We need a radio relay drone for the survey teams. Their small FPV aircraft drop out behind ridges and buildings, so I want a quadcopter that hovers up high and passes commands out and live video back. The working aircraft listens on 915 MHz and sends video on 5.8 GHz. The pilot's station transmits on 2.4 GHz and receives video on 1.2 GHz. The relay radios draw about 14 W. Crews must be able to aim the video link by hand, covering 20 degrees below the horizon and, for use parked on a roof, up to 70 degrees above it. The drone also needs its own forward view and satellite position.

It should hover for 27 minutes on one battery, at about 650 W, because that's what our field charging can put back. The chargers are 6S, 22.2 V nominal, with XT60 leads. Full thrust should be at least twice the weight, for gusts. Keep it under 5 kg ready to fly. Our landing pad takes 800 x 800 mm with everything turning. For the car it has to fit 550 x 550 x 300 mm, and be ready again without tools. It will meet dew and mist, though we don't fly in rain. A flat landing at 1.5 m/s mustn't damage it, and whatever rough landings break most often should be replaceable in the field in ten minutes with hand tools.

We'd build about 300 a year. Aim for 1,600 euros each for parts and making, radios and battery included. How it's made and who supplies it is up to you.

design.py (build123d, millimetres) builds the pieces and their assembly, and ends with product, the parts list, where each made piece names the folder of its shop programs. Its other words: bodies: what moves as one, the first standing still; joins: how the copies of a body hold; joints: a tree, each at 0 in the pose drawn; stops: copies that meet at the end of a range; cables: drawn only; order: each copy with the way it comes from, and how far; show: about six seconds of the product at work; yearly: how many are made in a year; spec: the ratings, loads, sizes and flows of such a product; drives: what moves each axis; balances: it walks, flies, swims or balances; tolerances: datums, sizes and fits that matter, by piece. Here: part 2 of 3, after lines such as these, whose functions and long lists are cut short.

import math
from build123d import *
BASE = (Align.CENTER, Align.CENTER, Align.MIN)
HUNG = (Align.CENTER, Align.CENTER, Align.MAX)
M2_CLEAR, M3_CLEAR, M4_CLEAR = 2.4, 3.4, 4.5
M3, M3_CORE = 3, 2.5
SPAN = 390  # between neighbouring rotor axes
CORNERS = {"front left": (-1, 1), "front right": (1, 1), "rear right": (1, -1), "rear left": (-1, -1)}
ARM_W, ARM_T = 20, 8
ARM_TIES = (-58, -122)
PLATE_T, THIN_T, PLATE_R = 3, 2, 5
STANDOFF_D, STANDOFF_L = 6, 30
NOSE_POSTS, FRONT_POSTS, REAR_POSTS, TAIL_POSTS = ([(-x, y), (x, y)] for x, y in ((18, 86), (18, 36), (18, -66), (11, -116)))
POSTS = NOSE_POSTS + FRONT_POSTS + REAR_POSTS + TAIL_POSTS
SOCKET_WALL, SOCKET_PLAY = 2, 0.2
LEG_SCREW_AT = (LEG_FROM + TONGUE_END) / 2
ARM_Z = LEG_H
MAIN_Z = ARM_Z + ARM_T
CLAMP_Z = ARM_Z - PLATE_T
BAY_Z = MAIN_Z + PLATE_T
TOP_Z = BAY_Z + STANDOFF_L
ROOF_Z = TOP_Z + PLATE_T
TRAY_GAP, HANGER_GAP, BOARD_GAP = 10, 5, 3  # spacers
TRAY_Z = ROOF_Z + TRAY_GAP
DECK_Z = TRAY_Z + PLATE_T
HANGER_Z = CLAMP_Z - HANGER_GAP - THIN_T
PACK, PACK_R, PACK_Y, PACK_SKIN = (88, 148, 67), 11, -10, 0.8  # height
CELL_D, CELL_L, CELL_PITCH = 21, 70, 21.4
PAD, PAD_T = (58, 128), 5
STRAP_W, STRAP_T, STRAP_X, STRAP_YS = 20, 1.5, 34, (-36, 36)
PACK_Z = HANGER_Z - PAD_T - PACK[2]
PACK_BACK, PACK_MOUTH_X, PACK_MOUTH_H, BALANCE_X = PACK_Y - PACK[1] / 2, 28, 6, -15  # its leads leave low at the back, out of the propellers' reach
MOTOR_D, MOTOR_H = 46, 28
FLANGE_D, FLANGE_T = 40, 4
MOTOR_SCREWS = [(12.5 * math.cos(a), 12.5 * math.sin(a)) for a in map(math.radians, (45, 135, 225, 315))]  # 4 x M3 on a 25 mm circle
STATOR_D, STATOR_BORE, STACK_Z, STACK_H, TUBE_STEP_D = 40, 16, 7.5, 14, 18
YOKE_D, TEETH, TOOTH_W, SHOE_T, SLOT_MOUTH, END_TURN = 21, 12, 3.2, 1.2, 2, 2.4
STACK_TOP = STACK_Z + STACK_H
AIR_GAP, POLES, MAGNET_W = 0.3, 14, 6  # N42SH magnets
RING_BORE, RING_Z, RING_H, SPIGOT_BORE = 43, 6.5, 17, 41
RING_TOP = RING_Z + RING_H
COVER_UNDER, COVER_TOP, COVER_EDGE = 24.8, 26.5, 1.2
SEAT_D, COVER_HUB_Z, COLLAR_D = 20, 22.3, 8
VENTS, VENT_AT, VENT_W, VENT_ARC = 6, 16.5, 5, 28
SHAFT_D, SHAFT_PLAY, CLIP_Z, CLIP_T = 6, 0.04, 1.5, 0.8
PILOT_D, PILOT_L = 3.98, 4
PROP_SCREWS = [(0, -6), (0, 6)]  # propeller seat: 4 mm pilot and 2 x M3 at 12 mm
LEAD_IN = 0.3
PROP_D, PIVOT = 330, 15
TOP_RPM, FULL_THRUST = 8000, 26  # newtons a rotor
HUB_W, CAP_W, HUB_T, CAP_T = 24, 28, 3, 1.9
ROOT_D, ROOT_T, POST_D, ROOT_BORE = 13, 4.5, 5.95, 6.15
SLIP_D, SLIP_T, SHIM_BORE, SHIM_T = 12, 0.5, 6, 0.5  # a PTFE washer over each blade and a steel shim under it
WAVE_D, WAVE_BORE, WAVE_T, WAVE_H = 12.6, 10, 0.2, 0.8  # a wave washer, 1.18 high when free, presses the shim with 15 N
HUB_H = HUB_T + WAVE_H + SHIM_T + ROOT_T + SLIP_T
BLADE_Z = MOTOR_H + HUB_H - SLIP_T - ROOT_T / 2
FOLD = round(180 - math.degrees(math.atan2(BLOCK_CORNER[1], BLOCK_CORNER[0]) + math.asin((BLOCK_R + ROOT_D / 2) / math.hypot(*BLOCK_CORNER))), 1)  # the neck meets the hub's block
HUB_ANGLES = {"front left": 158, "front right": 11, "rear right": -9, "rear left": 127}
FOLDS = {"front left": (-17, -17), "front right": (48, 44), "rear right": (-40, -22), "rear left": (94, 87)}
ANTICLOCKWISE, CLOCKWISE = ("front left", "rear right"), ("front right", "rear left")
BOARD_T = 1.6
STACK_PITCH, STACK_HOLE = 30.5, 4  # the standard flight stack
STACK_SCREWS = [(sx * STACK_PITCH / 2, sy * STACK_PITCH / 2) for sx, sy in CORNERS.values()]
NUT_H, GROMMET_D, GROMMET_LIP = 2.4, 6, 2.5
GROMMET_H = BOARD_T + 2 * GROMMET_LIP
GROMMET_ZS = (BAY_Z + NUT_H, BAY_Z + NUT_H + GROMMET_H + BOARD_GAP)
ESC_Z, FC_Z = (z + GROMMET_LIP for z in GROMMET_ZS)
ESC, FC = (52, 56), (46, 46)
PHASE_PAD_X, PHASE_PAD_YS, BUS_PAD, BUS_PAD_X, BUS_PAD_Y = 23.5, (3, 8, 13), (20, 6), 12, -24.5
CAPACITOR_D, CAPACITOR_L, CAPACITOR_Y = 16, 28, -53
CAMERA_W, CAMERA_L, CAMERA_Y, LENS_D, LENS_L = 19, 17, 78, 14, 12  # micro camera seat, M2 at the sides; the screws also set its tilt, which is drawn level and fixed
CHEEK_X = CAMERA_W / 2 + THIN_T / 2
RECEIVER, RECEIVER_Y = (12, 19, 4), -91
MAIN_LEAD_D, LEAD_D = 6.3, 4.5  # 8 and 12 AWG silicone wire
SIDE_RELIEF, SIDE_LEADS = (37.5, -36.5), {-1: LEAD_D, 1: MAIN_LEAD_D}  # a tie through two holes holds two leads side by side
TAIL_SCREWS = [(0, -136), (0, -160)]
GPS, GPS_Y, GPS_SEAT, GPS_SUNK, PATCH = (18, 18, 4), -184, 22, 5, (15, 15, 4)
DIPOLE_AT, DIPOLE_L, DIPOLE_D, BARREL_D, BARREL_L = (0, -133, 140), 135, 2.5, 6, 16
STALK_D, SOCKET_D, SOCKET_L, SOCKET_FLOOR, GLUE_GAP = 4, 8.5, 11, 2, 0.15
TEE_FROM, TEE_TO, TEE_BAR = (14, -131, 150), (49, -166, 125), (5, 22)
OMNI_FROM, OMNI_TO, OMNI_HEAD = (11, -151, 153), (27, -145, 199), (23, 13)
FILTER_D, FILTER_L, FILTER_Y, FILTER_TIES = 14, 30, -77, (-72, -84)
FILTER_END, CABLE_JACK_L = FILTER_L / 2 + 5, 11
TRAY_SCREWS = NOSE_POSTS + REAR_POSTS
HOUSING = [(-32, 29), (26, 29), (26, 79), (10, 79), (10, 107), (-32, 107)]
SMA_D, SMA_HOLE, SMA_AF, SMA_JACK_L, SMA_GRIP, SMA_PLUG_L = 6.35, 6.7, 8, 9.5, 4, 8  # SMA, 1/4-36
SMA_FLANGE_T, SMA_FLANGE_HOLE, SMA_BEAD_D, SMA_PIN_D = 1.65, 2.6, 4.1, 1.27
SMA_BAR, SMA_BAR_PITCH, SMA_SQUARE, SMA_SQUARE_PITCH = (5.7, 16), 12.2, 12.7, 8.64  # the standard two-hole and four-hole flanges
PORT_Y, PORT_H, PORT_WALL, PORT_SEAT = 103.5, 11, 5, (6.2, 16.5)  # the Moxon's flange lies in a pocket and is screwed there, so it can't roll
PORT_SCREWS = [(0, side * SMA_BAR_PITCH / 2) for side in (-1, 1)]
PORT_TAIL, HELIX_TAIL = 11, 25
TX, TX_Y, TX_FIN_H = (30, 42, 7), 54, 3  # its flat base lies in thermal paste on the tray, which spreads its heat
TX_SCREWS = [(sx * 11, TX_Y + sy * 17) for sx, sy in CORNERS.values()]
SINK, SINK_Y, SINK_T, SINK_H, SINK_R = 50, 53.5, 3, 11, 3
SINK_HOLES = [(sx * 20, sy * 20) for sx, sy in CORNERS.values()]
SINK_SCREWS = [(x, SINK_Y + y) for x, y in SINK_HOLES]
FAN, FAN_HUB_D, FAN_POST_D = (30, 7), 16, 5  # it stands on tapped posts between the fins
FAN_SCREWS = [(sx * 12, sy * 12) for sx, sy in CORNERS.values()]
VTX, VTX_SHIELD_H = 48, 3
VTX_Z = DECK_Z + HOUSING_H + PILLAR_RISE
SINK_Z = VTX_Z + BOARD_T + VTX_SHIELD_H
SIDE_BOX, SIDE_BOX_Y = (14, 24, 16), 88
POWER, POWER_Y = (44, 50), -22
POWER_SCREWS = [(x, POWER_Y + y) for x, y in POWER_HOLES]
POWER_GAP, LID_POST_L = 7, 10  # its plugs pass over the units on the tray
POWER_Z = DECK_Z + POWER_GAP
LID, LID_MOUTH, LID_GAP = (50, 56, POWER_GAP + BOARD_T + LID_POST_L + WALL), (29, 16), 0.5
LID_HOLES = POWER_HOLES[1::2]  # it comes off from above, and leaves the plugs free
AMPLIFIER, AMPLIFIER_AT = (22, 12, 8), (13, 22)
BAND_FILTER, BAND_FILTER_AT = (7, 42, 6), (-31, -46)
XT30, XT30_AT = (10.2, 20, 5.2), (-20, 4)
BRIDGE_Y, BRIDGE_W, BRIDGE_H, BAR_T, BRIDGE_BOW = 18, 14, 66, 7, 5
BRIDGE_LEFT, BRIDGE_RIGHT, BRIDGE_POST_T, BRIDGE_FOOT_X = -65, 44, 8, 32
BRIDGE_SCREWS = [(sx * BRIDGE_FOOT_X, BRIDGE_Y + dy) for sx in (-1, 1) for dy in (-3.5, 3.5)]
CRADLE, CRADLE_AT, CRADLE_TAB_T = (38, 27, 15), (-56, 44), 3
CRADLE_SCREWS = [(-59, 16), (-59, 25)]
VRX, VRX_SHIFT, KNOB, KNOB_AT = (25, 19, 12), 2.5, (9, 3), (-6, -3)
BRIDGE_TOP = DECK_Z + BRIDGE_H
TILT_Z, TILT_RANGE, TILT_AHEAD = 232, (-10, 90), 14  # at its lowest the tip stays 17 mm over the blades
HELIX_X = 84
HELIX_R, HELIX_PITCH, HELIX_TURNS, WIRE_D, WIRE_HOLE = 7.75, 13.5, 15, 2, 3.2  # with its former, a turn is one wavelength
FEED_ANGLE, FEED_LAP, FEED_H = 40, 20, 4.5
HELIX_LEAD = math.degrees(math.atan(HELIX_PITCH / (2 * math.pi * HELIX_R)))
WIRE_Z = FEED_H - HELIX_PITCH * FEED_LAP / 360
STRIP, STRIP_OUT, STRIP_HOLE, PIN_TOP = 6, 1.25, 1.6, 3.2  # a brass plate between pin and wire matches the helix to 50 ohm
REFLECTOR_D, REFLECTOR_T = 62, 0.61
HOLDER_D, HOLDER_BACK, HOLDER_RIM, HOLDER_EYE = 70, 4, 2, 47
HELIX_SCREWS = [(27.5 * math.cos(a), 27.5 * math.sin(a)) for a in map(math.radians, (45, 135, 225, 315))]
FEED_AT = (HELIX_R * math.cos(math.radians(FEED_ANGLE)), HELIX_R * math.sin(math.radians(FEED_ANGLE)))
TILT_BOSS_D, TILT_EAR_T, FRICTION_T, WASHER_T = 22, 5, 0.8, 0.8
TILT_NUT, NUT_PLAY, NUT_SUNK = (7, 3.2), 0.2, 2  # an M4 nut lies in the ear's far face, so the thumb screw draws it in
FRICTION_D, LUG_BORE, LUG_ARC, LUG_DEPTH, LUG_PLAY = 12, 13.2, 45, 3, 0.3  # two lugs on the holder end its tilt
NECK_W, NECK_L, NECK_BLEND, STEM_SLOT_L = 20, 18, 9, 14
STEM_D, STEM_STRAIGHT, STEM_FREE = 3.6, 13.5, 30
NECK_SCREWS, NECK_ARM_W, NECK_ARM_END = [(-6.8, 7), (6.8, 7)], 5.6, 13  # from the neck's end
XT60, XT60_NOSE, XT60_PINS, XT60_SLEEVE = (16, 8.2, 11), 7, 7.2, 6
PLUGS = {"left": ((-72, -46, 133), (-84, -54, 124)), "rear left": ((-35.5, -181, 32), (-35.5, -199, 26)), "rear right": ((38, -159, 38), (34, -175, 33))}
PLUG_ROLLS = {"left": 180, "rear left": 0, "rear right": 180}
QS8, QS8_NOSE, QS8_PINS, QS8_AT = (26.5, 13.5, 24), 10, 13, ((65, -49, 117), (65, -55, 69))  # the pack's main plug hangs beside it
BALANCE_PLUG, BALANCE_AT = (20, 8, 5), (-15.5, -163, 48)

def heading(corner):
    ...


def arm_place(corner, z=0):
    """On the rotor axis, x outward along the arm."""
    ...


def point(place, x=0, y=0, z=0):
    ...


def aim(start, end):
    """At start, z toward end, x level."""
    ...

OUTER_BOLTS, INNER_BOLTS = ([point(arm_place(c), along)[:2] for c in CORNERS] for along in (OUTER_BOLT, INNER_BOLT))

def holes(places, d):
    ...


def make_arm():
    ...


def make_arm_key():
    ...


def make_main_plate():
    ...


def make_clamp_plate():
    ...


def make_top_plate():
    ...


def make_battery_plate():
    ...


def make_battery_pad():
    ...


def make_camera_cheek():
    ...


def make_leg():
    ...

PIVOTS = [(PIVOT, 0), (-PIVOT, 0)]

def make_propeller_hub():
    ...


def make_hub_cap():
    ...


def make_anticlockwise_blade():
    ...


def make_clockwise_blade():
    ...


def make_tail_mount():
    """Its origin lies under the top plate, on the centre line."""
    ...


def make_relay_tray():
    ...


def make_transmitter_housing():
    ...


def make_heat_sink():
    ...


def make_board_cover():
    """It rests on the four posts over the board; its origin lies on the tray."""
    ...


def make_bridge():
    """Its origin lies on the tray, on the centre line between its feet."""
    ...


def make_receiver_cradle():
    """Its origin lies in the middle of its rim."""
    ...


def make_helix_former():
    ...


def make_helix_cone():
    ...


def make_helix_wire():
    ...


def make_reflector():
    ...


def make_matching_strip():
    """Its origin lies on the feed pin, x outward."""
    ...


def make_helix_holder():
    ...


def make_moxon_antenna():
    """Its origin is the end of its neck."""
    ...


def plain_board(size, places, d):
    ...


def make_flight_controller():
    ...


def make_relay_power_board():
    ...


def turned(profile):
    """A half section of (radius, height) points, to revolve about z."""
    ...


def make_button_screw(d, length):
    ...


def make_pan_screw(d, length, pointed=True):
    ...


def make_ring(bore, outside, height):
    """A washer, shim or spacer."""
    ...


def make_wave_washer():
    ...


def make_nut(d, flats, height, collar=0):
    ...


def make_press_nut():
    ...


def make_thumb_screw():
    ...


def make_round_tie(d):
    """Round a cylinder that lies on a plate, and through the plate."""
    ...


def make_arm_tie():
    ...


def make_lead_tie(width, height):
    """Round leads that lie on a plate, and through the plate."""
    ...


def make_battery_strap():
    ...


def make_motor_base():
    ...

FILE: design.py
def make_bell_cover():
    """With the shaft and its clip."""
    shaft, collar, pilot, rim, seat, c = SHAFT_D / 2, COLLAR_D / 2, PILOT_D / 2, MOTOR_D / 2, SEAT_D / 2, LEAD_IN
    clip, top = CLIP_Z - SHAFT_PLAY, MOTOR_H + PILOT_L
    with BuildPart() as cover:
        revolve(turned([
            (0, clip - CLIP_T), (collar, clip - CLIP_T), (collar, clip), (shaft, clip), (shaft, STACK_TOP), (collar, STACK_TOP), (collar, COVER_HUB_Z),
            (seat, COVER_HUB_Z), (seat, COVER_UNDER), (SPIGOT_BORE / 2, COVER_UNDER), (SPIGOT_BORE / 2, STACK_TOP), (RING_BORE / 2, STACK_TOP),
            (RING_BORE / 2, RING_TOP), (rim, RING_TOP), (rim, COVER_TOP - COVER_EDGE), (rim - COVER_EDGE, COVER_TOP),
            (seat + MOTOR_H - COVER_TOP, COVER_TOP), (seat, MOTOR_H), (pilot, MOTOR_H), (pilot, top - c), (pilot - c, top), (0, top)]), Axis.Z)
        with BuildSketch(Plane.XY.offset(STACK_TOP)):
            with PolarLocations(0, VENTS):
                SlotArc(Edge.make_circle(VENT_AT, start_angle=-VENT_ARC / 2, end_angle=VENT_ARC / 2), VENT_W)
            with Locations(*PROP_SCREWS):
                Circle(M3 / 2)
        extrude(amount=MOTOR_H, mode=Mode.SUBTRACT)
    return cover.part


def make_rotor_ring():
    """With its magnets."""
    with BuildPart() as ring:
        with BuildSketch(Plane.XY.offset(RING_Z)):
            Circle(MOTOR_D / 2)
            Circle(RING_BORE / 2, mode=Mode.SUBTRACT)
        extrude(amount=RING_H)
        with BuildSketch(Plane.XY.offset(STACK_Z)):
            with PolarLocations(0, POLES):
                Rectangle(RING_BORE / 2, MAGNET_W, align=(Align.MIN, Align.CENTER))
            Circle(STATOR_D / 2 + AIR_GAP, mode=Mode.SUBTRACT)
        extrude(amount=STACK_H)
    return ring.part


def make_stator_core():
    with BuildPart() as core:
        with BuildSketch(Plane.XY.offset(STACK_Z)):
            Circle(STATOR_D / 2)
            Circle(STATOR_D / 2 - SHOE_T, mode=Mode.SUBTRACT)
            with PolarLocations(STATOR_D / 2, TEETH, 180 / TEETH):
                Rectangle(4 * SHOE_T, SLOT_MOUTH, mode=Mode.SUBTRACT)
            with PolarLocations(0, TEETH):
                Rectangle(STATOR_D / 2 - SHOE_T / 2, TOOTH_W, align=(Align.MIN, Align.CENTER))
            Circle(YOKE_D / 2)
            Circle(STATOR_BORE / 2, mode=Mode.SUBTRACT)
        extrude(amount=STACK_H)
    return core.part


def make_stator_windings():
    inner, outer, middle = YOKE_D / 2 + 0.3, STATOR_D / 2 - SHOE_T - 0.6, STACK_Z + STACK_H / 2
    with BuildPart() as coil:
        for r in (inner, outer):
            width = 2 * r * math.tan(math.pi / TEETH) - 0.6
            with BuildSketch(Plane((r, 0, middle), (0, 1, 0), (1, 0, 0))):
                RectangleRounded(width, STACK_H + 2 * END_TURN, 0.4 * width)
        loft(ruled=True)
        with Locations((outer, 0, middle)):
            Box(STATOR_D, TOOTH_W, STACK_H, mode=Mode.SUBTRACT)
    with BuildPart() as windings:
        with PolarLocations(0, TEETH):
            add(coil.part)
        with Locations((0, 0, STACK_Z - END_TURN + 0.3)):
            Cylinder(inner + 3, 1.2, align=BASE)  # the links between the coils
            Cylinder(inner + 1, 1.2, align=BASE, mode=Mode.SUBTRACT)
    return windings.part


# Bought electrics


def make_case(size, r=1.5):
    with BuildPart() as case:
        with BuildSketch():
            RectangleRounded(*size[:2], r)
        extrude(amount=size[2])
        chamfer(case.edges().group_by(Axis.Z)[-1], 0.4)
    return case.part


def make_battery_wrap():
    with BuildPart() as wrap:
        for less, mode in ((0, Mode.ADD), (PACK_SKIN, Mode.SUBTRACT)):
            with BuildSketch(Plane.XZ):
                with Locations((0, PACK[2] / 2)):
                    RectangleRounded(PACK[0] - 2 * less, PACK[2] - 2 * less, PACK_R - less)
            extrude(amount=PACK[1] / 2 - 3 * less, both=True, mode=mode)
        with Locations((BALANCE_X, -PACK[1] / 2, PACK_MOUTH_H)):
            Box(12, 6, 3, mode=Mode.SUBTRACT)  # the balance lead leaves here
        with Locations(*[(side * PACK_MOUTH_X, -PACK[1] / 2, PACK_MOUTH_H) for side in (-1, 1)]):
            Box(2 * LEAD_D + 1, 6, LEAD_D + 0.5, mode=Mode.SUBTRACT)  # and the two XT60 leads here
    return wrap.part


def make_battery_cells():
    ends = PACK[1] / 2 - 3 * PACK_SKIN
    with BuildPart() as cells:
        with BuildSketch(Plane.XZ.offset(-ends + 0.5), Plane.XZ.offset(ends - 0.5 - CELL_L)):
            with Locations((0, PACK[2] / 2)), GridLocations(CELL_PITCH, CELL_PITCH, 4, 3):
                Circle(CELL_D / 2)
        extrude(amount=CELL_L)
        for y, t in ((0.25 - ends, 0.5), (0, 2 * (ends - 0.5 - CELL_L)), (ends - 0.25, 0.5)):
            with Locations((0, y, PACK[2] / 2)):
                Box(3 * CELL_PITCH + 8, t, 2 * CELL_PITCH + 8)  # welded nickel links
    return cells.part


def make_speed_controller():
    return plain_board(ESC, STACK_SCREWS, STACK_HOLE)


def make_speed_controller_chips():
    with BuildPart() as chips:
        with Locations((0, 0, BOARD_T)):
            with GridLocations(5.6, 6.8, 4, 6):
                Box(5, 6, 1, align=BASE)  # 24 MOSFETs
            with Locations((0, ESC[1] / 2 - 2.5)):
                Box(10, 4.3, 2.9, align=BASE)  # socket for the flight controller's loom
        with GridLocations(13, 13, 2, 2):
            Box(5, 5, 0.9, align=HUNG)  # a processor for each motor
        with GridLocations(34, 10, 2, 2):
            Box(4, 4, 0.9, align=HUNG)  # gate drivers
        with Locations((0, BUS_PAD_Y + 3)):
            Box(6.4, 3.2, 0.8, align=HUNG)  # current shunt
    return chips.part


def make_speed_controller_pads():
    with BuildPart() as pads:
        with Locations(*[(sx * PHASE_PAD_X, sy * y, BOARD_T) for sx, sy in CORNERS.values() for y in PHASE_PAD_YS]):
            Box(4.5, 3.8, 0.5, align=BASE)
        with Locations((-BUS_PAD_X, BUS_PAD_Y, BOARD_T), (BUS_PAD_X, BUS_PAD_Y, BOARD_T)):
            Box(*BUS_PAD, 0.5, align=BASE)
    return pads.part


def make_grommet():
    with BuildPart() as grommet:
        Cylinder(GROMMET_D / 2, GROMMET_H, align=BASE)
        with Locations((0, 0, GROMMET_LIP)):
            Cylinder(GROMMET_D, BOARD_T, align=BASE, mode=Mode.SUBTRACT)
        Cylinder(STACK_HOLE / 2, GROMMET_H, align=BASE)
        Hole(M3 / 2 + 0.05)
    return grommet.part


def make_capacitor():
    with BuildPart() as can:
        Cylinder(CAPACITOR_D / 2, CAPACITOR_L)
        fillet(can.edges().filter_by(GeomType.CIRCLE), 1)
    return can.part


def make_camera():
    with BuildPart() as camera:
        Box(CAMERA_W, CAMERA_L, CAMERA_W)
        fillet(camera.edges().filter_by(Axis.Y), 2)
        with Locations(Location((0, CAMERA_L / 2, 0), (-90, 0, 0))):
            Cylinder(LENS_D / 2 - 1, LENS_L, align=BASE)
            with Locations((0, 0, LENS_L)):
                Cylinder(LENS_D / 2, 5, align=HUNG)
                Cylinder(LENS_D / 2 - 2, 0.6, align=HUNG, mode=Mode.SUBTRACT)
        with Locations(*[Location((side * CAMERA_W / 2, 0, 0), (0, 90 * side, 0)) for side in (-1, 1)]):
            Cylinder(1, 4, align=HUNG, mode=Mode.SUBTRACT)
    return camera.part


def make_patch():
    with BuildPart() as patch:
        add(make_case(PATCH))
        Cylinder(0.9, PATCH[2] + 0.5, align=BASE)  # feed pin
    return patch.part


def make_dipole():
    with BuildPart() as dipole:
        Cylinder(DIPOLE_D / 2, DIPOLE_L)
        Cylinder(BARREL_D / 2, BARREL_L)
    return dipole.part


def make_t_antenna():
    length = math.dist(TEE_FROM, TEE_TO) - SOCKET_FLOOR
    with BuildPart() as antenna:
        Cylinder(STALK_D / 2, length, align=BASE)
        with Locations((0, 0, length)):
            Cylinder(TEE_BAR[0] / 2, TEE_BAR[1], rotation=(0, 90, 0))
            Cylinder(TEE_BAR[0] / 2 + 1, 10, align=HUNG)
    return antenna.part


def make_omni_antenna():
    length = math.dist(OMNI_FROM, OMNI_TO) - SOCKET_FLOOR
    with BuildPart() as antenna:
        with Locations((0, 0, length)):
            Cylinder(OMNI_HEAD[0] / 2, OMNI_HEAD[1])
        fillet(antenna.edges().filter_by(GeomType.CIRCLE), 3)
        Cylinder(STALK_D / 2, length, align=BASE)
    return antenna.part


def make_filter():
    with BuildPart() as can:
        Cylinder(FILTER_D / 2, FILTER_L)
        chamfer(can.edges().filter_by(GeomType.CIRCLE), 1)
        with BuildSketch():
            RegularPolygon(SMA_AF / 2, 6, major_radius=False)
        extrude(amount=FILTER_END, both=True)  # SMA plugs
        with Locations(*[(0, 0, side * (FILTER_END - SMA_GRIP / 2)) for side in (-1, 1)]):
            Cylinder(SMA_D / 2, SMA_GRIP, mode=Mode.SUBTRACT)
    return can.part


def make_cable_jack():
    """From the mouth of the plug that it is screwed into."""
    with BuildPart() as jack:
        with Locations((0, 0, -SMA_GRIP)):
            Cylinder(SMA_D / 2, SMA_GRIP + 2, align=BASE)
        with BuildSketch(Plane.XY.offset(2)):
            RegularPolygon(SMA_D / 2, 6, major_radius=False)
        extrude(amount=3)
        Cylinder(2.3, CABLE_JACK_L, align=BASE)  # crimp sleeve and heat shrink
    return jack.part


def make_control_transmitter():
    with BuildPart() as radio:
        add(make_case(TX))
        with GridLocations(1, 4, 1, 7):
            Box(TX[0] - 6, 1.2, TX[2] + TX_FIN_H, align=BASE)
        with Locations(*[(x, y - TX_Y) for x, y in TX_SCREWS]):
            Cylinder(M3 / 2, TX[2] - 1, align=BASE, mode=Mode.SUBTRACT)
    return radio.part


def make_video_receiver():
    with BuildPart() as radio:
        add(make_case(VRX))
        with Locations(KNOB_AT):
            Cylinder(KNOB[0] / 2, VRX[2] + KNOB[1], align=BASE)
        chamfer(radio.edges().group_by(Axis.Z)[-1], 0.6)
    return radio.part


def make_video_transmitter():
    with BuildPart() as radio:
        add(plain_board((VTX, VTX), SINK_HOLES, M3_CLEAR))
        Box(VTX - 16, VTX - 8, BOARD_T + VTX_SHIELD_H, align=BASE)  # shield, with its thermal pad
        with Locations(*SINK_HOLES):
            Cylinder(3, BOARD_T + VTX_SHIELD_H, align=BASE)
            Hole(M3_CLEAR / 2)
    return radio.part


def make_fan():
    """It blows down into the heat sink."""
    with BuildPart() as fan:
        with BuildSketch():
            RectangleRounded(FAN[0], FAN[0], 2)
            holes([(0, 0)], FAN[0] - 2)
            holes(FAN_SCREWS, M3_CLEAR)
        extrude(amount=FAN[1])
        Cylinder(FAN_HUB_D / 2, FAN[1] - 0.5, align=BASE)
        with PolarLocations(0, 3):
            Box(FAN[0] / 2 - 0.5, 1.5, 1, align=(Align.MIN, Align.CENTER, Align.MIN))  # struts
        with Locations((0, 0, 4)), PolarLocations(10.4, 7):
            Box(5.8, 0.8, 6, rotation=(45, 0, 0))  # blades
    return fan.part


def make_sma_jack():
    """A four-hole flange jack, from its flange's face."""
    with BuildPart() as jack:
        with BuildSketch():
            Rectangle(SMA_SQUARE, SMA_SQUARE)
            with GridLocations(SMA_SQUARE_PITCH, SMA_SQUARE_PITCH, 2, 2):
                Circle(SMA_FLANGE_HOLE / 2, mode=Mode.SUBTRACT)
        extrude(amount=-SMA_FLANGE_T)
        Cylinder(SMA_D / 2, SMA_JACK_L, align=HUNG)
        Cylinder(SMA_BEAD_D / 2, REFLECTOR_T, align=BASE)  # insulator
        Cylinder(SMA_PIN_D / 2, REFLECTOR_T + PIN_TOP, align=BASE)
    return jack.part


def make_sma_plug(length):
    """From the jack's tip at z = 0."""
    with BuildPart() as plug:
        with BuildSketch(Plane.XY.offset(-SMA_GRIP)):
            RegularPolygon(SMA_AF / 2, 6, major_radius=False)
        extrude(amount=SMA_PLUG_L)
        Cylinder(SMA_D / 2, SMA_GRIP, align=HUNG, mode=Mode.SUBTRACT)
        Cylinder(2.3, length, align=BASE)  # crimp sleeve and heat shrink
    return plug.part


def make_moxon_stem():
    """From the face of its jack's flange."""
    with BuildPart() as stem:
        with BuildSketch():
            RectangleRounded(*SMA_BAR, 1)
            holes(PORT_SCREWS, SMA_FLANGE_HOLE)
        extrude(amount=SMA_FLANGE_T)
        Cylinder(SMA_D / 2, SMA_JACK_L, align=HUNG)
        Cylinder(STEM_D / 2 + 0.3, STEM_STRAIGHT + 1, align=BASE)
        with Locations((0, 0, STEM_STRAIGHT)):
            Cylinder(STEM_D / 2, STEM_FREE + STEM_SLOT_L, align=BASE)
    return stem.part


def plug_face(size):
    """Two corners are cut off as the plug's key."""
    with BuildSketch() as face:
        Rectangle(*size[:2])
        chamfer(face.vertices().group_by(Axis.X)[-1], 0.3 * size[1])
    return face.sketch


def make_power_plug(size, nose, pins, male=False):
    """From the solder cups at z = 0. The female half shrouds its contacts, and has a nose that goes into the male one."""
    mouth = Plane.XY.offset(size[2])
    with BuildPart() as plug:
        extrude(plug_face(size), size[2])
        with BuildSketch(mouth):
            add(plug_face(size))
            offset(amount=-0.9 if male else -0.95, kind=Kind.INTERSECTION)
        extrude(amount=-nose if male else nose, mode=Mode.SUBTRACT if male else Mode.ADD)
        with Locations((0, 0, size[2] - nose if male else size[2])), GridLocations(pins, 1, 2, 1):
            Cylinder(pins / 4 - (0.05 if male else 0), nose - (1 if male else 0), align=BASE, mode=Mode.ADD if male else Mode.SUBTRACT)
    return plug.part


def make_plug_sleeve():
    """It clips over the solder cups of an XT60."""
    with BuildPart() as sleeve:
        extrude(plug_face(XT60), -XT60_SLEEVE, taper=6)
        with GridLocations(XT60_PINS, 1, 2, 1):
            Cylinder(LEAD_D / 2 + 0.1, XT60_SLEEVE, align=HUNG, mode=Mode.SUBTRACT)
    return sleeve.part


# Places

FLIP = Rot(180, 0, 0)
HUB_PLACES = {c: Location((sx * SPAN / 2, sy * SPAN / 2, MAIN_Z), (0, 0, HUB_ANGLES[c])) for c, (sx, sy) in CORNERS.items()}
BLADE_PLACES = {c: [HUB_PLACES[c] * Rot(0, 0, 180 * k) * Location((PIVOT, 0, BLADE_Z), (0, 0, fold)) for k, fold in enumerate(FOLDS[c])] for c in CORNERS}
HELIX = Location((HELIX_X, BRIDGE_Y - TILT_AHEAD, TILT_Z), (-90, 0, 0))
FEED = HELIX * Pos(*FEED_AT) * Rot(0, 0, FEED_ANGLE)
JACK = FEED * Pos(0, 0, -REFLECTOR_T)
STRIP_PLACE = FEED * Location((0, 0, FEED_H - (WIRE_D + REFLECTOR_T) / 2 / math.cos(math.radians(HELIX_LEAD))), (HELIX_LEAD, 0, 0)) * Pos(0, 0, -REFLECTOR_T / 2)  # flat under the wire
TILT = Location((BRIDGE_RIGHT, BRIDGE_Y, TILT_Z), (0, -90, 0))  # z toward the thumb screw
PORT = Location((0, PORT_Y, DECK_Z + PORT_H), (-90, 0, 0))  # z toward the nose
MOXON_PLACE = PORT * Pos(0, 0, STEM_STRAIGHT + STEM_FREE) * Rot(90, 0, 0) * Pos(0, 0, -BOARD_T / 2)
FILTER = Location((0, FILTER_Y, ROOF_Z + FILTER_D / 2), (90, 0, 0))  # z toward the tail
PLUG_PLACES = {name: aim(*ends) * Rot(0, 0, PLUG_ROLLS[name]) for name, ends in PLUGS.items()}
MAIN_PLUG = aim(*QS8_AT) * Rot(0, 0, 90)
PACK_PLUG = MAIN_PLUG * Pos(0, 0, 2 * QS8[2]) * FLIP
CAMERA_Z = BAY_Z + STANDOFF_L / 2
CRADLE_TOP = BRIDGE_TOP + CRADLE_TAB_T

if __name__ == "__main__":
    feet = [arm_place(c, MAIN_Z) for c in CORNERS]
    hubs = list(HUB_PLACES.values())
    blades = [place for c in CORNERS for place in BLADE_PLACES[c]]
    arm, arm_key, leg, cheek = make_arm(), make_arm_key(), make_leg(), make_camera_cheek()
    motor_base, stator_core, stator_windings, bell_cover, rotor_ring = make_motor_base(), make_stator_core(), make_stator_windings(), make_bell_cover(), make_rotor_ring()
    wave_washer, shim, slip_washer = make_wave_washer(), make_ring(SHIM_BORE, SLIP_D, SHIM_T), make_ring(6.2, SLIP_D, SLIP_T)
    hub, hub_cap, anticlockwise_blade, clockwise_blade = make_propeller_hub(), make_hub_cap(), make_anticlockwise_blade(), make_clockwise_blade()
    m3x6, m3x8, m3x12, m3x16, m3x20, m3x30 = (make_button_screw(3, length) for length in (6, 8, 12, 16, 20, 30))
    m4x16, m4x25 = (make_button_screw(4, length) for length in (16, 25))
    short_screw, long_screw = (make_pan_screw(2.9, length) for length in (9.5, 19))
    helix_screw, port_screw, camera_screw = make_pan_screw(2.2, 9.5), make_pan_screw(2.2, 6.5), make_pan_screw(2, 5, pointed=False)
    press_nut, nut, lock_nut = make_press_nut(), make_nut(3, 5.5, NUT_H), make_nut(3, 5.5, NUT_H, 1.6)
    standoff, hanger_spacer = make_ring(M3, STANDOFF_D, STANDOFF_L), make_ring(4.2, 8, HANGER_GAP)
    tray_spacer, board_spacer, power_spacer = (make_ring(3.2, 6, gap) for gap in (TRAY_GAP, BOARD_GAP, POWER_GAP))
    cover_post = make_ring(M3, STANDOFF_D, LID_POST_L)
    grommet, strap, arm_tie, filter_tie = make_grommet(), make_battery_strap(), make_arm_tie(), make_round_tie(FILTER_D)
    cable_jack, xt60, plug_sleeve = make_cable_jack(), make_power_plug(XT60, XT60_NOSE, XT60_PINS), make_plug_sleeve()
    assembly = Compound(children=[
        Pos(0, 0, MAIN_Z) * make_main_plate(),  # Main plate-1
        Pos(0, 0, CLAMP_Z) * make_clamp_plate(),  # Clamp plate-1
        Pos(0, 0, TOP_Z) * make_top_plate(),  # Top plate-1
        Pos(0, 0, HANGER_Z) * make_battery_plate(),  # Battery plate-1
        *[arm_place(c, ARM_Z) * arm for c in CORNERS],  # Arm
        *[Pos(0, y, ARM_Z) * arm_key for _, y in INNER_BOLTS[::2]],  # Arm key
        *[Pos(x, y, BAY_Z) * press_nut for x, y in OUTER_BOLTS + INNER_BOLTS],  # Press nut
        *[Pos(x, y, CLAMP_Z) * FLIP * m4x16 for x, y in OUTER_BOLTS],  # Outer arm bolt, thread lock
        *[Pos(x, y, HANGER_Z) * FLIP * m4x25 for x, y in INNER_BOLTS],  # Inner arm bolt, thread lock
        *[Pos(x, y, HANGER_Z + THIN_T) * hanger_spacer for x, y in INNER_BOLTS],  # Battery plate spacer
        *[Pos(x, y, BAY_Z) * standoff for x, y in POSTS],  # Standoff
        *[Pos(x, y, MAIN_Z) * FLIP * m3x8 for x, y in POSTS],  # Frame screw, thread lock
        *[Pos(x, y, ROOF_Z) * m3x8 for x, y in FRONT_POSTS + TAIL_POSTS],  # Frame screw, thread lock
        *[arm_place(c) * leg for c in CORNERS],  # Leg
        *[place * Pos(LEG_SCREW_AT, 0, SOCKET_WALL) * long_screw for place in feet],  # Leg screw
        *[arm_place(c, ARM_Z) * Pos(x, 0, 0) * Rot(0, 0, 90) * arm_tie for c in CORNERS for x in ARM_TIES],  # Arm cable tie
        *[place * motor_base for place in feet],  # Motor base
        *[place * stator_core for place in feet],  # Stator core
        *[place * stator_windings for place in feet],  # Stator windings
        *[place * Pos(x, y, -ARM_T) * FLIP * m3x12 for place in feet for x, y in MOTOR_SCREWS],  # Motor screw, thread lock
        *[place * bell_cover for place in hubs],  # Bell cover
        *[place * rotor_ring for place in hubs],  # Rotor ring
        *[place * Pos(0, 0, MOTOR_H) * hub for place in hubs],  # Propeller hub
        *[place * Pos(0, 0, MOTOR_H + HUB_H) * hub_cap for place in hubs],  # Hub cap
        *[place * Pos(x, y, MOTOR_H + HUB_T) * m3x8 for place in hubs for x, y in PROP_SCREWS],  # Hub screw, thread lock
        *[place * Pos(x, y, MOTOR_H + HUB_H + CAP_T) * m3x8 for place in hubs for x, y in PIVOTS],  # Pivot screw, thread lock
        *[place * Pos(0, 0, -ROOT_T / 2 - SHIM_T - WAVE_H) * wave_washer for place in blades],  # Wave washer
        *[place * Pos(0, 0, -ROOT_T / 2 - SHIM_T) * shim for place in blades],  # Pivot shim
        *[place * Pos(0, 0, ROOT_T / 2) * slip_washer for place in blades],  # Pivot washer
        *[place * anticlockwise_blade for c in ANTICLOCKWISE for place in BLADE_PLACES[c]],  # Anticlockwise propeller blade
        *[place * clockwise_blade for c in CLOCKWISE for place in BLADE_PLACES[c]],  # Clockwise propeller blade
        *[Pos(x, y, MAIN_Z) * FLIP * m3x30 for x, y in STACK_SCREWS],  # Stack screw
        *[Pos(x, y, BAY_Z) * nut for x, y in STACK_SCREWS],  # Stack nut
        *[Pos(x, y, z) * grommet for z in GROMMET_ZS for x, y in STACK_SCREWS],  # Grommet
        *[Pos(x, y, GROMMET_ZS[0] + GROMMET_H) * board_spacer for x, y in STACK_SCREWS],  # Board spacer
        *[Pos(x, y, GROMMET_ZS[1] + GROMMET_H) * lock_nut for x, y in STACK_SCREWS],  # Stack lock nut
        Pos(0, 0, ESC_Z) * make_speed_controller(),  # Speed controller-1
        Pos(0, 0, ESC_Z) * make_speed_controller_chips(),  # Speed controller chips-1
        Pos(0, 0, ESC_Z) * make_speed_controller_pads(),  # Speed controller pads-1
        Pos(0, 0, FC_Z) * make_flight_controller(),  # Flight controller-1
        Location((0, CAPACITOR_Y, BAY_Z + CAPACITOR_D / 2), (90, 0, 0)) * make_capacitor(),  # Capacitor-1
        Pos(0, CAPACITOR_Y + 8, BAY_Z) * make_round_tie(CAPACITOR_D),  # Capacitor cable tie-1
        Location((-SIDE_RELIEF[0], SIDE_RELIEF[1], BAY_Z), (0, 0, 90)) * make_lead_tie(2 * LEAD_D, LEAD_D),  # Side cable tie-1
        Location((*SIDE_RELIEF, BAY_Z), (0, 0, 90)) * make_lead_tie(2 * MAIN_LEAD_D, MAIN_LEAD_D),  # Main lead cable tie-1
        *[Location((side * CHEEK_X - THIN_T / 2, CAMERA_Y, CAMERA_Z), (0, 90, 90)) * cheek for side in (-1, 1)],  # Camera cheek
        Pos(0, CAMERA_Y, CAMERA_Z) * make_camera(),  # Camera-1
        *[Location((side * (CHEEK_X + THIN_T / 2), CAMERA_Y, CAMERA_Z), (0, 90 * side, 0)) * camera_screw for side in (-1, 1)],  # Camera screw
        Pos(0, RECEIVER_Y, BAY_Z) * make_case(RECEIVER),  # Flight receiver-1
        Pos(0, 0, TOP_Z) * make_tail_mount(),  # Tail mount-1
        *[Pos(x, y, ROOF_Z) * short_screw for x, y in TAIL_SCREWS],  # Short screw
        Pos(0, GPS_Y, TOP_Z - GPS_SUNK) * make_case(GPS),  # Satellite receiver-1
        Pos(0, GPS_Y, TOP_Z - GPS_SUNK + GPS[2]) * make_patch(),  # Satellite patch antenna-1
        Location(DIPOLE_AT, (0, 90, 0)) * make_dipole(),  # Dipole antenna-1
        aim(TEE_FROM, TEE_TO) * Pos(0, 0, SOCKET_FLOOR) * make_t_antenna(),  # T antenna-1
        aim(OMNI_FROM, OMNI_TO) * Pos(0, 0, SOCKET_FLOOR) * make_omni_antenna(),  # Omni antenna-1
        FILTER * make_filter(),  # Video filter-1
        *[place * Pos(0, 0, FILTER_END) * cable_jack for place in (FILTER * FLIP, FILTER)],  # Filter jack
        *[Pos(0, y, ROOF_Z) * filter_tie for y in FILTER_TIES],  # Filter cable tie
        *[Pos(x, y, ROOF_Z) * tray_spacer for x, y in TRAY_SCREWS],  # Tray spacer
        Pos(0, 0, TRAY_Z) * make_relay_tray(),  # Relay tray-1
        *[Pos(x, y, DECK_Z) * m3x20 for x, y in TRAY_SCREWS],  # Tray screw, thread lock
        *[Pos(x, y, DECK_Z) * power_spacer for x, y in POWER_SCREWS],  # Power board spacer
        Pos(0, POWER_Y, POWER_Z) * make_relay_power_board(),  # Relay power board-1
        Pos(0, POWER_Y, DECK_Z) * make_board_cover(),  # Board cover-1
        *[Pos(x, y, POWER_Z + BOARD_T) * cover_post for x, y in POWER_SCREWS],  # Cover post
        *[Pos(x, y, TRAY_Z) * FLIP * m3x16 for x, y in POWER_SCREWS],  # Power board screw, thread lock
        *[Pos(x, POWER_Y + y, DECK_Z + LID[2]) * m3x6 for x, y in LID_HOLES],  # Cover screw, thread lock
        Pos(0, TX_Y, DECK_Z) * make_control_transmitter(),  # Control transmitter-1
        *[Pos(x, y, TRAY_Z) * FLIP * m3x8 for x, y in TX_SCREWS],  # Frame screw, thread lock
        Pos(0, 0, DECK_Z) * make_transmitter_housing(),  # Transmitter housing-1
        *[Pos(x, y, TRAY_Z) * FLIP * short_screw for x, y in SINK_SCREWS + BRIDGE_SCREWS],  # Short screw
        Pos(0, SINK_Y, VTX_Z) * make_video_transmitter(),  # Video transmitter-1
        Pos(0, SINK_Y, SINK_Z) * make_heat_sink(),  # Heat sink-1
        *[Pos(x, y, SINK_Z + SINK_T) * long_screw for x, y in SINK_SCREWS],  # Middle screw
        Pos(0, SINK_Y, SINK_Z + SINK_H) * make_fan(),  # Fan-1
        *[Pos(x, SINK_Y + y, SINK_Z + SINK_H + FAN[1]) * m3x12 for x, y in FAN_SCREWS],  # Fan screw, thread lock
        Location((HOUSING[0][0], SIDE_BOX_Y, DECK_Z + 12), (0, -90, 0)) * make_case(SIDE_BOX[::-1]),  # Relay control receiver-1
        Pos(*AMPLIFIER_AT, DECK_Z) * make_case(AMPLIFIER),  # Video amplifier-1
        Pos(*XT30_AT, DECK_Z + LID[2]) * make_case(XT30),  # Relay supply plug-1
        Pos(*BAND_FILTER_AT, DECK_Z) * make_case(BAND_FILTER),  # Control filter-1
        Pos(0, BRIDGE_Y, DECK_Z) * make_bridge(),  # Bridge-1
        Pos(*CRADLE_AT, CRADLE_TOP) * make_receiver_cradle(),  # Receiver cradle-1
        *[Pos(x, y, CRADLE_TOP) * short_screw for x, y in CRADLE_SCREWS],  # Short screw
        Pos(CRADLE_AT[0] + VRX_SHIFT, CRADLE_AT[1], CRADLE_TOP - VRX[2]) * make_video_receiver(),  # Video receiver-1
        PORT * make_moxon_stem(),  # Moxon stem-1
        *[PORT * Pos(x, y, SMA_FLANGE_T) * port_screw for x, y in PORT_SCREWS],  # Moxon screw
        *[MOXON_PLACE * Pos(x, y, BOARD_T) * port_screw for x, y in NECK_SCREWS],  # Moxon screw
        PORT * Pos(0, 0, -SMA_JACK_L) * FLIP * make_sma_plug(PORT_TAIL),  # Transmitter plug-1
        MOXON_PLACE * make_moxon_antenna(),  # Moxon antenna-1
        HELIX * make_helix_holder(),  # Helix holder-1
        HELIX * Pos(0, 0, -REFLECTOR_T) * make_reflector(),  # Reflector-1
        HELIX * make_helix_former(),  # Helix former-1
        HELIX * make_helix_cone(),  # Helix cone-1
        HELIX * Location((0, 0, WIRE_Z), (0, 0, FEED_ANGLE - FEED_LAP)) * make_helix_wire(),  # Helix wire-1
        *[HELIX * Pos(x, y, -REFLECTOR_T - HOLDER_BACK) * FLIP * helix_screw for x, y in HELIX_SCREWS],  # Helix screw
        JACK * make_sma_jack(),  # SMA jack-1
        STRIP_PLACE * make_matching_strip(),  # Matching strip-1
        JACK * Pos(0, 0, -SMA_JACK_L) * FLIP * make_sma_plug(HELIX_TAIL),  # Helix plug-1
        TILT * Location((0, 0, NUT_SUNK - TILT_EAR_T - FRICTION_T), (180, 0, 0)) * make_nut(4, *TILT_NUT),  # Tilt nut-1
        TILT * Pos(0, 0, -FRICTION_T) * make_ring(4.3, FRICTION_D, FRICTION_T),  # Friction washer-1
        TILT * Pos(0, 0, BRIDGE_POST_T) * make_ring(4.3, 9, WASHER_T),  # Tilt washer-1
        TILT * Pos(0, 0, BRIDGE_POST_T + WASHER_T) * make_thumb_screw(),  # Thumb screw-1
        Pos(0, 0, HANGER_Z - PAD_T) * make_battery_pad(),  # Battery pad-1
        Pos(0, PACK_Y, PACK_Z) * make_battery_wrap(),  # Battery-1
        Pos(0, PACK_Y, PACK_Z) * make_battery_cells(),  # Battery cells-1
        *[Pos(0, y, PACK_Z) * strap for y in STRAP_YS],  # Battery strap
        *[place * xt60 for place in PLUG_PLACES.values()],  # Power plug
        *[place * plug_sleeve for place in PLUG_PLACES.values()],  # Plug sleeve
        MAIN_PLUG * make_power_plug(QS8, QS8_NOSE, QS8_PINS, male=True),  # Main plug-1
        PACK_PLUG * make_power_plug(QS8, QS8_NOSE, QS8_PINS),  # Battery plug-1
        Pos(*BALANCE_AT) * make_case(BALANCE_PLUG, 0.5),  # Balance plug-1
    ])


def made(folder, material, finish):
    return {"folder": folder, "material": material, "finish": finish}


def bought(name, material=None, finish=None, grams=None, **more):
    given = {"bought": name, "material": material, "finish": finish, "grams": grams, **more}
    return {key: value for key, value in given.items() if value is not None}


def thread(d, pitch, start, end, male=False):
    return {"male": male, "d": d, "pitch": pitch, "from": list(start), "to": list(end)}

def named(piece, first, last=None):
    return [f"{piece}-{n}" for n in range(first, (last or first) + 1)]


def of_corner(piece, k, each=1):
    return named(piece, k * each + 1, (k + 1) * each)


def blade_names(corner):
    piece, corners = ("Anticlockwise propeller blade", ANTICLOCKWISE) if corner in ANTICLOCKWISE else ("Clockwise propeller blade", CLOCKWISE)
    return of_corner(piece, corners.index(corner), 2)


PLATE = ("aluminium 6061-T6", "black anodised")
BLACK, BRIGHT, BLACK_STEEL = "#1a1a1b plastic", "plain aluminium", "blackened steel"
SMA_PITCH = round(25.4 / 36, 3)
JACK_THREAD, PLUG_THREAD = thread(SMA_D, SMA_PITCH, (0, 0, -2), (0, 0, -SMA_JACK_L), True), thread(SMA_D, SMA_PITCH, (0, 0, -SMA_GRIP), (0, 0, 0))
MOTOR_UNIT = "brushless outrunner motor 4014, 400 KV, 25 V, 30 A, sensorless, balanced, 25 mm foot"
ESC_UNIT = "four-channel brushless speed controller 80 A, 6S 25 V, 30.5 mm, with current shunt"
PACK_UNIT = "lithium-ion battery pack 6S4P 21700 of 35 A cells, 22.2 V, 16 Ah, 140 A, with protection and thermistor"
XT60_UNIT = "XT60 socket, female, with shrouded contacts and rear sleeve, 60 A"
GPS_UNIT = "GNSS receiver with compass, 18 x 18, 5 V 0.3 W"
TIE = "cable tie 2.5 x 100, nylon, 80 N"

pieces = {
    "Main plate": made("main_plate", *PLATE),
    "Clamp plate": made("clamp_plate", *PLATE),
    "Top plate": made("top_plate", *PLATE),
    "Battery plate": made("battery_plate", *PLATE),
    "Relay tray": made("relay_tray", *PLATE),
    "Arm": made("arm", "aluminium 7075-T6", "black anodised"),
    "Arm key": made("arm_key", *PLATE),
    "Camera cheek": made("camera_cheek", *PLATE),
    "Leg": made("leg", "PETG", "#3c3c3f plastic"),
    "Battery pad": made("battery_pad", "rubber EPDM", "black rubber"),
    "Propeller hub": made("propeller_hub", "aluminium 6061-T6", BRIGHT),
    "Hub cap": made("hub_cap", "aluminium 6061-T6", BRIGHT),
    "Anticlockwise propeller blade": made("anticlockwise_blade", "PA6-GF30", "#2c2c2f plastic"),
    "Clockwise propeller blade": made("clockwise_blade", "PA6-GF30", "#2c2c2f plastic"),
    "Tail mount": made("tail_mount", "PA12", BLACK),
    "Transmitter housing": made("transmitter_housing", "PA12", "#28282b plastic"),
    "Board cover": made("board_cover", "PA12", BLACK),
    "Bridge": made("bridge", "PA12", "#242628 plastic"),
    "Receiver cradle": made("receiver_cradle", "PA12", "#9a9a94 plastic"),
    "Heat sink": made("heat_sink", "aluminium 6061-T6", BRIGHT),
    "Helix holder": made("helix_holder", "PA12", BLACK),
    "Helix former": made("helix_former", "PA12", "#a8976a plastic"),
    "Helix cone": made("helix_cone", "PA12", "#a8976a plastic"),
    "Helix wire": made("helix_wire", "copper", "copper"),
    "Reflector": made("reflector", "brass C260", "tin"),
    "Matching strip": made("matching_strip", "brass C260", "tin"),
    "Moxon antenna": made("moxon_antenna", "FR4", BLACK),
    "Flight controller": made("flight_controller", "FR4", "#1d3f8f plastic"),
    "Relay power board": made("relay_power_board", "FR4", BLACK),
    "Press nut": bought("CLINCH M4"),
    "Outer arm bolt, thread lock": bought("ISO7380 M4x16"),
    "Inner arm bolt, thread lock": bought("ISO7380 M4x25"),
    "Frame screw, thread lock": bought("ISO7380 M3x8", finish=BLACK_STEEL),
    "Motor screw, thread lock": bought("ISO7380 M3x12", finish=BLACK_STEEL),
    "Hub screw, thread lock": bought("ISO7380 M3x8"),
    "Pivot screw, thread lock": bought("ISO7380 M3x8", finish=BLACK_STEEL),
    "Tray screw, thread lock": bought("ISO7380 M3x20", finish=BLACK_STEEL),
    "Power board screw, thread lock": bought("ISO7380 M3x16", finish=BLACK_STEEL),
    "Cover screw, thread lock": bought("ISO7380 M3x6", finish=BLACK_STEEL),
    "Fan screw, thread lock": bought("ISO7380 M3x12", finish=BLACK_STEEL),
    "Stack screw": bought("ISO7380 M3x30", finish=BLACK_STEEL),
    "Stack nut": bought("ISO4032 M3"),
    "Stack lock nut": bought("ISO10511 M3"),
    "Camera screw": bought("ISO7045 M2x5"),
    "Leg screw": bought("TAPPING 2.9x19", finish=BLACK_STEEL),
    "Middle screw": bought("TAPPING 2.9x19"),
    "Short screw": bought("TAPPING 2.9x9.5"),
    "Helix screw": bought("TAPPING 2.2x9.5", finish=BLACK_STEEL),
    "Moxon screw": bought("TAPPING 2.2x6.5", finish=BLACK_STEEL),
    "Wave washer": bought("wave spring washer for bearing 624, 12.6 x 10 x 0.2, 15 N", "spring steel", BLACK_STEEL, 0.07, flexible=True),
    "Pivot shim": bought("shim ring 6 x 12 x 0.5, stainless steel, DIN 988", "stainless steel 304", "stainless steel", 0.33),
    "Pivot washer": bought("ptfe washer 6.2 x 12 x 0.5", "PTFE", "white plastic", 0.1),
    "Tilt nut": bought("ISO4032 M4"),
    "Friction washer": bought("EPDM rubber washer 4.3 x 12 x 1, 80 Shore A", "rubber EPDM", "black rubber", 0.1),  # drawn as the thumb screw squeezes it
    "Tilt washer": bought("ISO7089 M4"),
    "Thumb screw": bought("knurled thumb screw M4 x 16, with collar and nylon locking patch, head 16 x 9.5", "stainless steel 303", BLACK_STEEL, 9, threads=[thread(4, 0.7, (0, 0, 0), (0, 0, -16), True)]),
    "Standoff": bought("aluminium round spacer M3 x 30, threaded, outside 6", "aluminium", "black anodised", 1.8, threads=[thread(3, 0.5, (0, 0, 0), (0, 0, STANDOFF_L))]),
    "Battery plate spacer": bought("aluminium round spacer M4 x 5, plain, outside 8", "aluminium", "black anodised", 0.5),
    "Tray spacer": bought("aluminium round spacer M3 x 10, plain, outside 6", "aluminium", "black anodised", 0.5),
    "Board spacer": bought("aluminium round spacer M3 x 3, plain, outside 6", "aluminium", "black anodised", 0.2),
    "Power board spacer": bought("aluminium round spacer M3 x 7, plain, outside 6", "aluminium", "black anodised", 0.4),
    "Cover post": bought("aluminium round spacer M3 x 10, threaded, outside 6", "aluminium", "black anodised", 0.6, threads=[thread(3, 0.5, (0, 0, 0), (0, 0, LID_POST_L))]),
    "Grommet": bought("silicone damping grommet M3 for a 4 mm hole", "silicone", "blue rubber", 0.15),
    "Arm cable tie": bought(TIE, "pa66", "#2a2a2c plastic", 0.3, flexible=True),
    "Capacitor cable tie": bought(TIE, "pa66", BLACK, 0.3, flexible=True),
    "Side cable tie": bought(TIE, "pa66", BLACK, 0.3, flexible=True),
    "Main lead cable tie": bought(TIE, "pa66", BLACK, 0.3, flexible=True),
    "Filter cable tie": bought(TIE, "pa66", "natural white nylon", 0.3, flexible=True),
    "Battery strap": bought("hook-and-loop battery strap 20 x 400", "fabric", "black fabric", 10, flexible=True),
    "Motor base": bought(MOTOR_UNIT, "aluminium", BRIGHT, 19, threads=[thread(3, 0.5, (x, y, 0), (x, y, FLANGE_T)) for x, y in MOTOR_SCREWS]),
    "Stator core": bought(MOTOR_UNIT, "electrical steel", "dark grey steel", 52),
    "Stator windings": bought(MOTOR_UNIT, "copper", "copper", 42),
    "Bell cover": bought(MOTOR_UNIT, "aluminium", BRIGHT, 18, threads=[thread(3, 0.5, (x, y, MOTOR_H), (x, y, COVER_HUB_Z)) for x, y in PROP_SCREWS]),
    "Rotor ring": bought(MOTOR_UNIT, "steel", "nickel", 37),
    "Speed controller": bought(ESC_UNIT, "FR4", "#1d3f8f plastic", 20),
    "Speed controller chips": bought(ESC_UNIT, "epoxy", BLACK, 5),
    "Speed controller pads": bought(ESC_UNIT, "copper", "tin", 2),
    "Capacitor": bought("electrolytic capacitor 1500 uF 50 V, low ESR, 16 x 28", "aluminium", BLACK, 9),
    "Camera": bought("FPV micro camera 19 x 19, 5 V 0.6 W", "ABS", BLACK, 9, threads=[thread(2, 0.4, (s * CAMERA_W / 2, 0, 0), (s * (CAMERA_W / 2 - 4), 0, 0)) for s in (-1, 1)]),
    "Flight receiver": bought("2.4 GHz control receiver, 5 V 0.5 W", "FR4", BLACK, 2),
    "Satellite receiver": bought(GPS_UNIT, "FR4", BLACK, 3),
    "Satellite patch antenna": bought(GPS_UNIT, "ceramic", "white plastic", 4),
    "Dipole antenna": bought("1.2 GHz dipole antenna", "TPU", BLACK, 5),
    "T antenna": bought("2.4 GHz T antenna on a stalk", "TPU", BLACK, 3),
    "Omni antenna": bought("2.4 GHz omnidirectional antenna on a stalk", "PC", "#48484b plastic", 7),
    "Video filter": bought("coaxial low-pass filter 1.3 GHz, SMA", "brass", "nickel", 24,
                           threads=[thread(SMA_D, SMA_PITCH, (0, 0, side * FILTER_END), (0, 0, side * (FILTER_END - SMA_GRIP))) for side in (-1, 1)]),
    "Filter jack": bought("SMA crimp jack for thin coax, 1/4-36", "brass", BLACK, 2, threads=[thread(SMA_D, SMA_PITCH, (0, 0, 2), (0, 0, -SMA_GRIP), True)]),
    "Control transmitter": bought("915 MHz control transmitter module in a finned aluminium case, 12 V 5 W", "aluminium", BRIGHT, 24,
                                  threads=[thread(3, 0.5, (x, y - TX_Y, 0), (x, y - TX_Y, TX[2] - 1)) for x, y in TX_SCREWS]),
    "Video transmitter": bought("1.2 GHz video transmitter module, 12 V 7 W", "FR4", "#8c8c90 plastic", 22),
    "Fan": bought("axial fan 30 x 30 x 7, 12 V 0.6 W, ball bearings", "ABS", BLACK, 7),
    "Relay control receiver": bought("2.4 GHz relay control receiver in a case, 5 V 0.5 W", "ABS", "#28282b plastic", 8),
    "Video receiver": bought("5.8 GHz video receiver module, 5 V 1.2 W", "ABS", BLACK, 10),
    "Video amplifier": bought("5.8 GHz low-noise amplifier, 5 V 0.3 W", "aluminium", "black anodised", 7),
    "Control filter": bought("2.4 GHz band-pass filter in a sleeve", "FR4", "#d6d4ce plastic", 4),
    "Relay supply plug": bought("XT30 plug pair, mated, 15 A", "PA6", "#d08a2e plastic", 2),
    "SMA jack": bought("SMA four-hole flange jack, 1/4-36", "brass", "brass", 3, threads=[JACK_THREAD]),
    "Moxon stem": bought("semi-rigid coaxial stem RG402, soldered into an SMA two-hole flange jack", "copper", BLACK, 7, threads=[JACK_THREAD]),
    "Transmitter plug": bought("SMA crimp plug for a pigtail", "brass", "brass", 3, threads=[PLUG_THREAD]),
    "Helix plug": bought("SMA crimp plug for RG316", "brass", "#3a3a3d plastic", 4, threads=[PLUG_THREAD]),
    "Battery": bought(PACK_UNIT, "PVC", "#303231 plastic", 100),
    "Battery cells": bought(PACK_UNIT, "steel", "#3c8a5a plastic", 1700),
    "Power plug": bought(XT60_UNIT, "PA6", "#e8c35a plastic", 4),
    "Plug sleeve": bought(XT60_UNIT, "PA6", BLACK, 0.5),
    "Main plug": bought("QS8 anti-spark plug, male, 110 A", "PA6", BLACK, 14),
    "Battery plug": bought("QS8 anti-spark plug, female, 110 A", "PA6", BLACK, 14),
    "Balance plug": bought("JST-XH balance plug, 7 poles", "PA6", "white plastic", 1),
}

UP, DOWN, FORE, AFT, LEFT, RIGHT = [0, 0, 1], [0, 0, -1], [0, 1, 0], [0, -1, 0], [-1, 0, 0], [1, 0, 0]
bodies, joints, stops, drives, joins, motor_steps, propeller_steps = {"frame": ["Main plate-1"]}, [], [], [], [], [], []


def put(copies, way=None, travel=None):
    return {"put": copies, "from": list(way), "travel": travel} if way else {"put": copies}


def group(name, *steps):
    return {"group": name, "steps": list(steps)}


def outward(corner):
    return [math.cos(math.radians(heading(corner))), math.sin(math.radians(heading(corner))), 0]


for k, corner in enumerate(CORNERS):
    motor = base, core, windings, cover, ring = [f"{piece}-{k + 1}" for piece in ("Motor base", "Stator core", "Stator windings", "Bell cover", "Rotor ring")]
    hub_copy, cap = f"Propeller hub-{k + 1}", f"Hub cap-{k + 1}"
    hub_screws, pivot_screws, waves, shims, slips = (of_corner(piece, k, 2) for piece in ("Hub screw, thread lock", "Pivot screw, thread lock", "Wave washer", "Pivot shim", "Pivot washer"))
    rotor = f"{corner} rotor"
    bodies[rotor] = [cover, ring, hub_copy, cap, *hub_screws, *pivot_screws, *waves, *shims, *slips]
    joints.append({"name": rotor, "type": "hinge", "on": "frame", "moves": rotor, "at": point(HUB_PLACES[corner], z=STACK_Z + STACK_H / 2), "axis": UP})
    drives.append({"joint": rotor, "by": [core, ring], "rated": 0.3, "peak": 0.6, "speed": TOP_RPM * 6, "brake": False})
    # The wave washers' drag keeps the blades where they are folded; spinning pulls them straight
    for n, (blade, place, fold) in enumerate(zip(blade_names(corner), BLADE_PLACES[corner], FOLDS[corner])):
        name, limits = f"{corner} blade {n + 1}", [round(-FOLD - fold, 1), round(FOLD - fold, 1)]
        bodies[name] = [blade]
        joints.append({"name": name, "type": "hinge", "on": rotor, "moves": name, "at": point(place), "axis": UP, "range": limits, "holds_by": [shims[n], blade],
                       "after": {f"{corner} blade {2 - n}": -FOLDS[corner][1 - n]}})
        stops += [{"joint": name, "at": limit, "between": [blade, hub_copy]} for limit in limits]
    motor_steps += [put(motor, UP, 20), put(of_corner("Motor screw, thread lock", k, 4), DOWN, 20)]
    propeller_steps += [
        group(f"{corner} propeller", put([hub_copy]), *[put(copies, UP, 15) for copies in (waves, shims, blade_names(corner), slips, [cap], pivot_screws)]),
        put([f"@{corner} propeller"], UP, 15), put(hub_screws, UP, 25)]

bodies["helix"] = ["Helix holder-1", "Reflector-1", "Helix former-1", "Helix cone-1", "Helix wire-1", "Matching strip-1", *named("Helix screw", 1, 4), "SMA jack-1", "Helix plug-1",
                   "Tilt nut-1", "Thumb screw-1", "Tilt washer-1", "Friction washer-1"]
joints.append({"name": "helix tilt", "type": "hinge", "on": "frame", "moves": "helix", "at": point(TILT), "axis": RIGHT, "range": list(TILT_RANGE), "holds_by": ["Friction washer-1", "Bridge-1"]})
stops += [{"joint": "helix tilt", "at": limit, "between": ["Helix holder-1", "Bridge-1"]} for limit in TILT_RANGE]

LEAD_TIES = ["Side cable tie-1", "Main lead cable tie-1"]
joins += [
    *[[copy, "Main plate-1", "press"] for copy in named("Press nut", 1, 8)],
    *[[copy, f"Arm-{n // 2 + 1}", "tie"] for n, copy in enumerate(named("Arm cable tie", 1, 8))],
    ["Capacitor cable tie-1", "Capacitor-1", "tie"], ["Capacitor cable tie-1", "Main plate-1", "tie"],
    *[[copy, "Main plate-1", "tie"] for copy in LEAD_TIES],
    *[[copy, other, "tie"] for copy in named("Filter cable tie", 1, 2) for other in ("Video filter-1", "Top plate-1")],
    *[[copy, "Battery-1", "tie"] for copy in named("Battery strap", 1, 2)],
    ["Battery pad-1", "Battery plate-1", "glue"],
    ["Flight receiver-1", "Main plate-1", "glue"], ["Satellite receiver-1", "Tail mount-1", "glue"],
    ["Relay control receiver-1", "Transmitter housing-1", "glue"], ["Video receiver-1", "Receiver cradle-1", "glue"],
    ["Video amplifier-1", "Relay tray-1", "glue"], ["Relay supply plug-1", "Board cover-1", "glue"], ["Control filter-1", "Relay tray-1", "glue"],
    # The antennas are bonded or soldered
    *[[copy, "Tail mount-1", "glue"] for copy in ("Dipole antenna-1", "T antenna-1", "Omni antenna-1")],
    ["Moxon antenna-1", "Moxon stem-1", "solder"], ["SMA jack-1", "Reflector-1", "solder"], ["Matching strip-1", "SMA jack-1", "solder"], ["Helix wire-1", "Matching strip-1", "solder"],
    ["Helix wire-1", "Helix former-1", "glue"], ["Helix former-1", "Helix cone-1", "glue"],
    ["Battery plug-1", "Main plug-1", "press"],  # the sprung pins grip, and a hand pulls them apart
]

FRAME_SCREW = "Frame screw, thread lock"
order = [
    put(["Main plate-1"]), put(named("Press nut", 1, 8), UP, 10),
    put(named("Stack screw", 1, 4), DOWN, 35), put(named("Stack nut", 1, 4), UP, 35),
    put(named("Standoff", 1, 8), UP, 10), put(named(FRAME_SCREW, 1, 8), DOWN, 15),
    put(["Capacitor-1"], UP, 40), {"put": ["Capacitor cable tie-1"], "in_place": "threaded"},
    put(named("Arm", 1, 4), DOWN, 15), put(named("Arm key", 1, 2), DOWN, 15), put(["Clamp plate-1"], DOWN, 15),
    put(named("Outer arm bolt, thread lock", 1, 4), DOWN, 25), put(named("Battery plate spacer", 1, 4), DOWN, 15),
    put(["Battery plate-1"], DOWN, 15), put(named("Inner arm bolt, thread lock", 1, 4), DOWN, 30), put(["Battery pad-1"], DOWN, 15),
    *[put([f"Leg-{k + 1}"], outward(c), 25) for k, c in enumerate(CORNERS)], put(named("Leg screw", 1, 4), UP, 25),
    *motor_steps, {"put": named("Arm cable tie", 1, 8), "in_place": "tied"},
    group("speed controller", put(["Speed controller-1", "Speed controller chips-1", "Speed controller pads-1"]), put(named("Grommet", 1, 4), UP, 10)),
    put(["@speed controller"], UP, 40),
    # Phase wires, capacitor and power leads are soldered now, while the pads lie open; the plugs come on their leads
    put(["Main plug-1"], RIGHT, 30), put(["Power plug-1", "Plug sleeve-1"], LEFT, 30), {"put": LEAD_TIES, "in_place": "threaded"},
    put(named("Board spacer", 1, 4), UP, 25),
    group("flight controller", put(["Flight controller-1"]), put(named("Grommet", 5, 8), UP, 10)),
    put(["@flight controller"], UP, 30), put(named("Stack lock nut", 1, 4), UP, 15),
    group("camera", put(["Camera-1"]), put(["Camera cheek-1"], LEFT, 10), put(["Camera cheek-2"], RIGHT, 10), put(["Camera screw-1"], LEFT, 10), put(["Camera screw-2"], RIGHT, 10)),
    put(["@camera"], UP, 40), put(["Flight receiver-1"], UP, 40),
    group("tail", put(["Tail mount-1"]), put(["Satellite receiver-1", "Satellite patch antenna-1"], UP, 15), put(["Dipole antenna-1"], LEFT, 100),
          put(["T antenna-1"], (Vector(TEE_TO) - Vector(TEE_FROM)).normalized(), 20)),
    put(["@tail"], UP, 45),
    group("filter", put(["Video filter-1"]), put(["Filter jack-1"], FORE, 10), put(["Filter jack-2"], AFT, 10)),
    group("top", put(["Top plate-1"]), put(["@filter"], UP, 10), {"put": named("Filter cable tie", 1, 2), "in_place": "threaded"}),
    put(["@top"], UP, 20), put(named(FRAME_SCREW, 9, 12), UP, 15), put(named("Short screw", 1, 2), UP, 15),
    put(["Omni antenna-1"], (Vector(OMNI_TO) - Vector(OMNI_FROM)).normalized(), 30),
    group("moxon", put(["Moxon antenna-1"]), put(["Moxon stem-1"], UP, 10)),
    group("housing", put(["Transmitter housing-1"]), put(["@moxon"], FORE, 20), put(named("Moxon screw", 1, 2), FORE, 12), put(named("Moxon screw", 3, 4), UP, 12),
          {"put": ["Transmitter plug-1"], "path": [[0, -SMA_GRIP - 1, 0], [0, 0, -25]]}, put(["Relay control receiver-1"], LEFT, 10)),
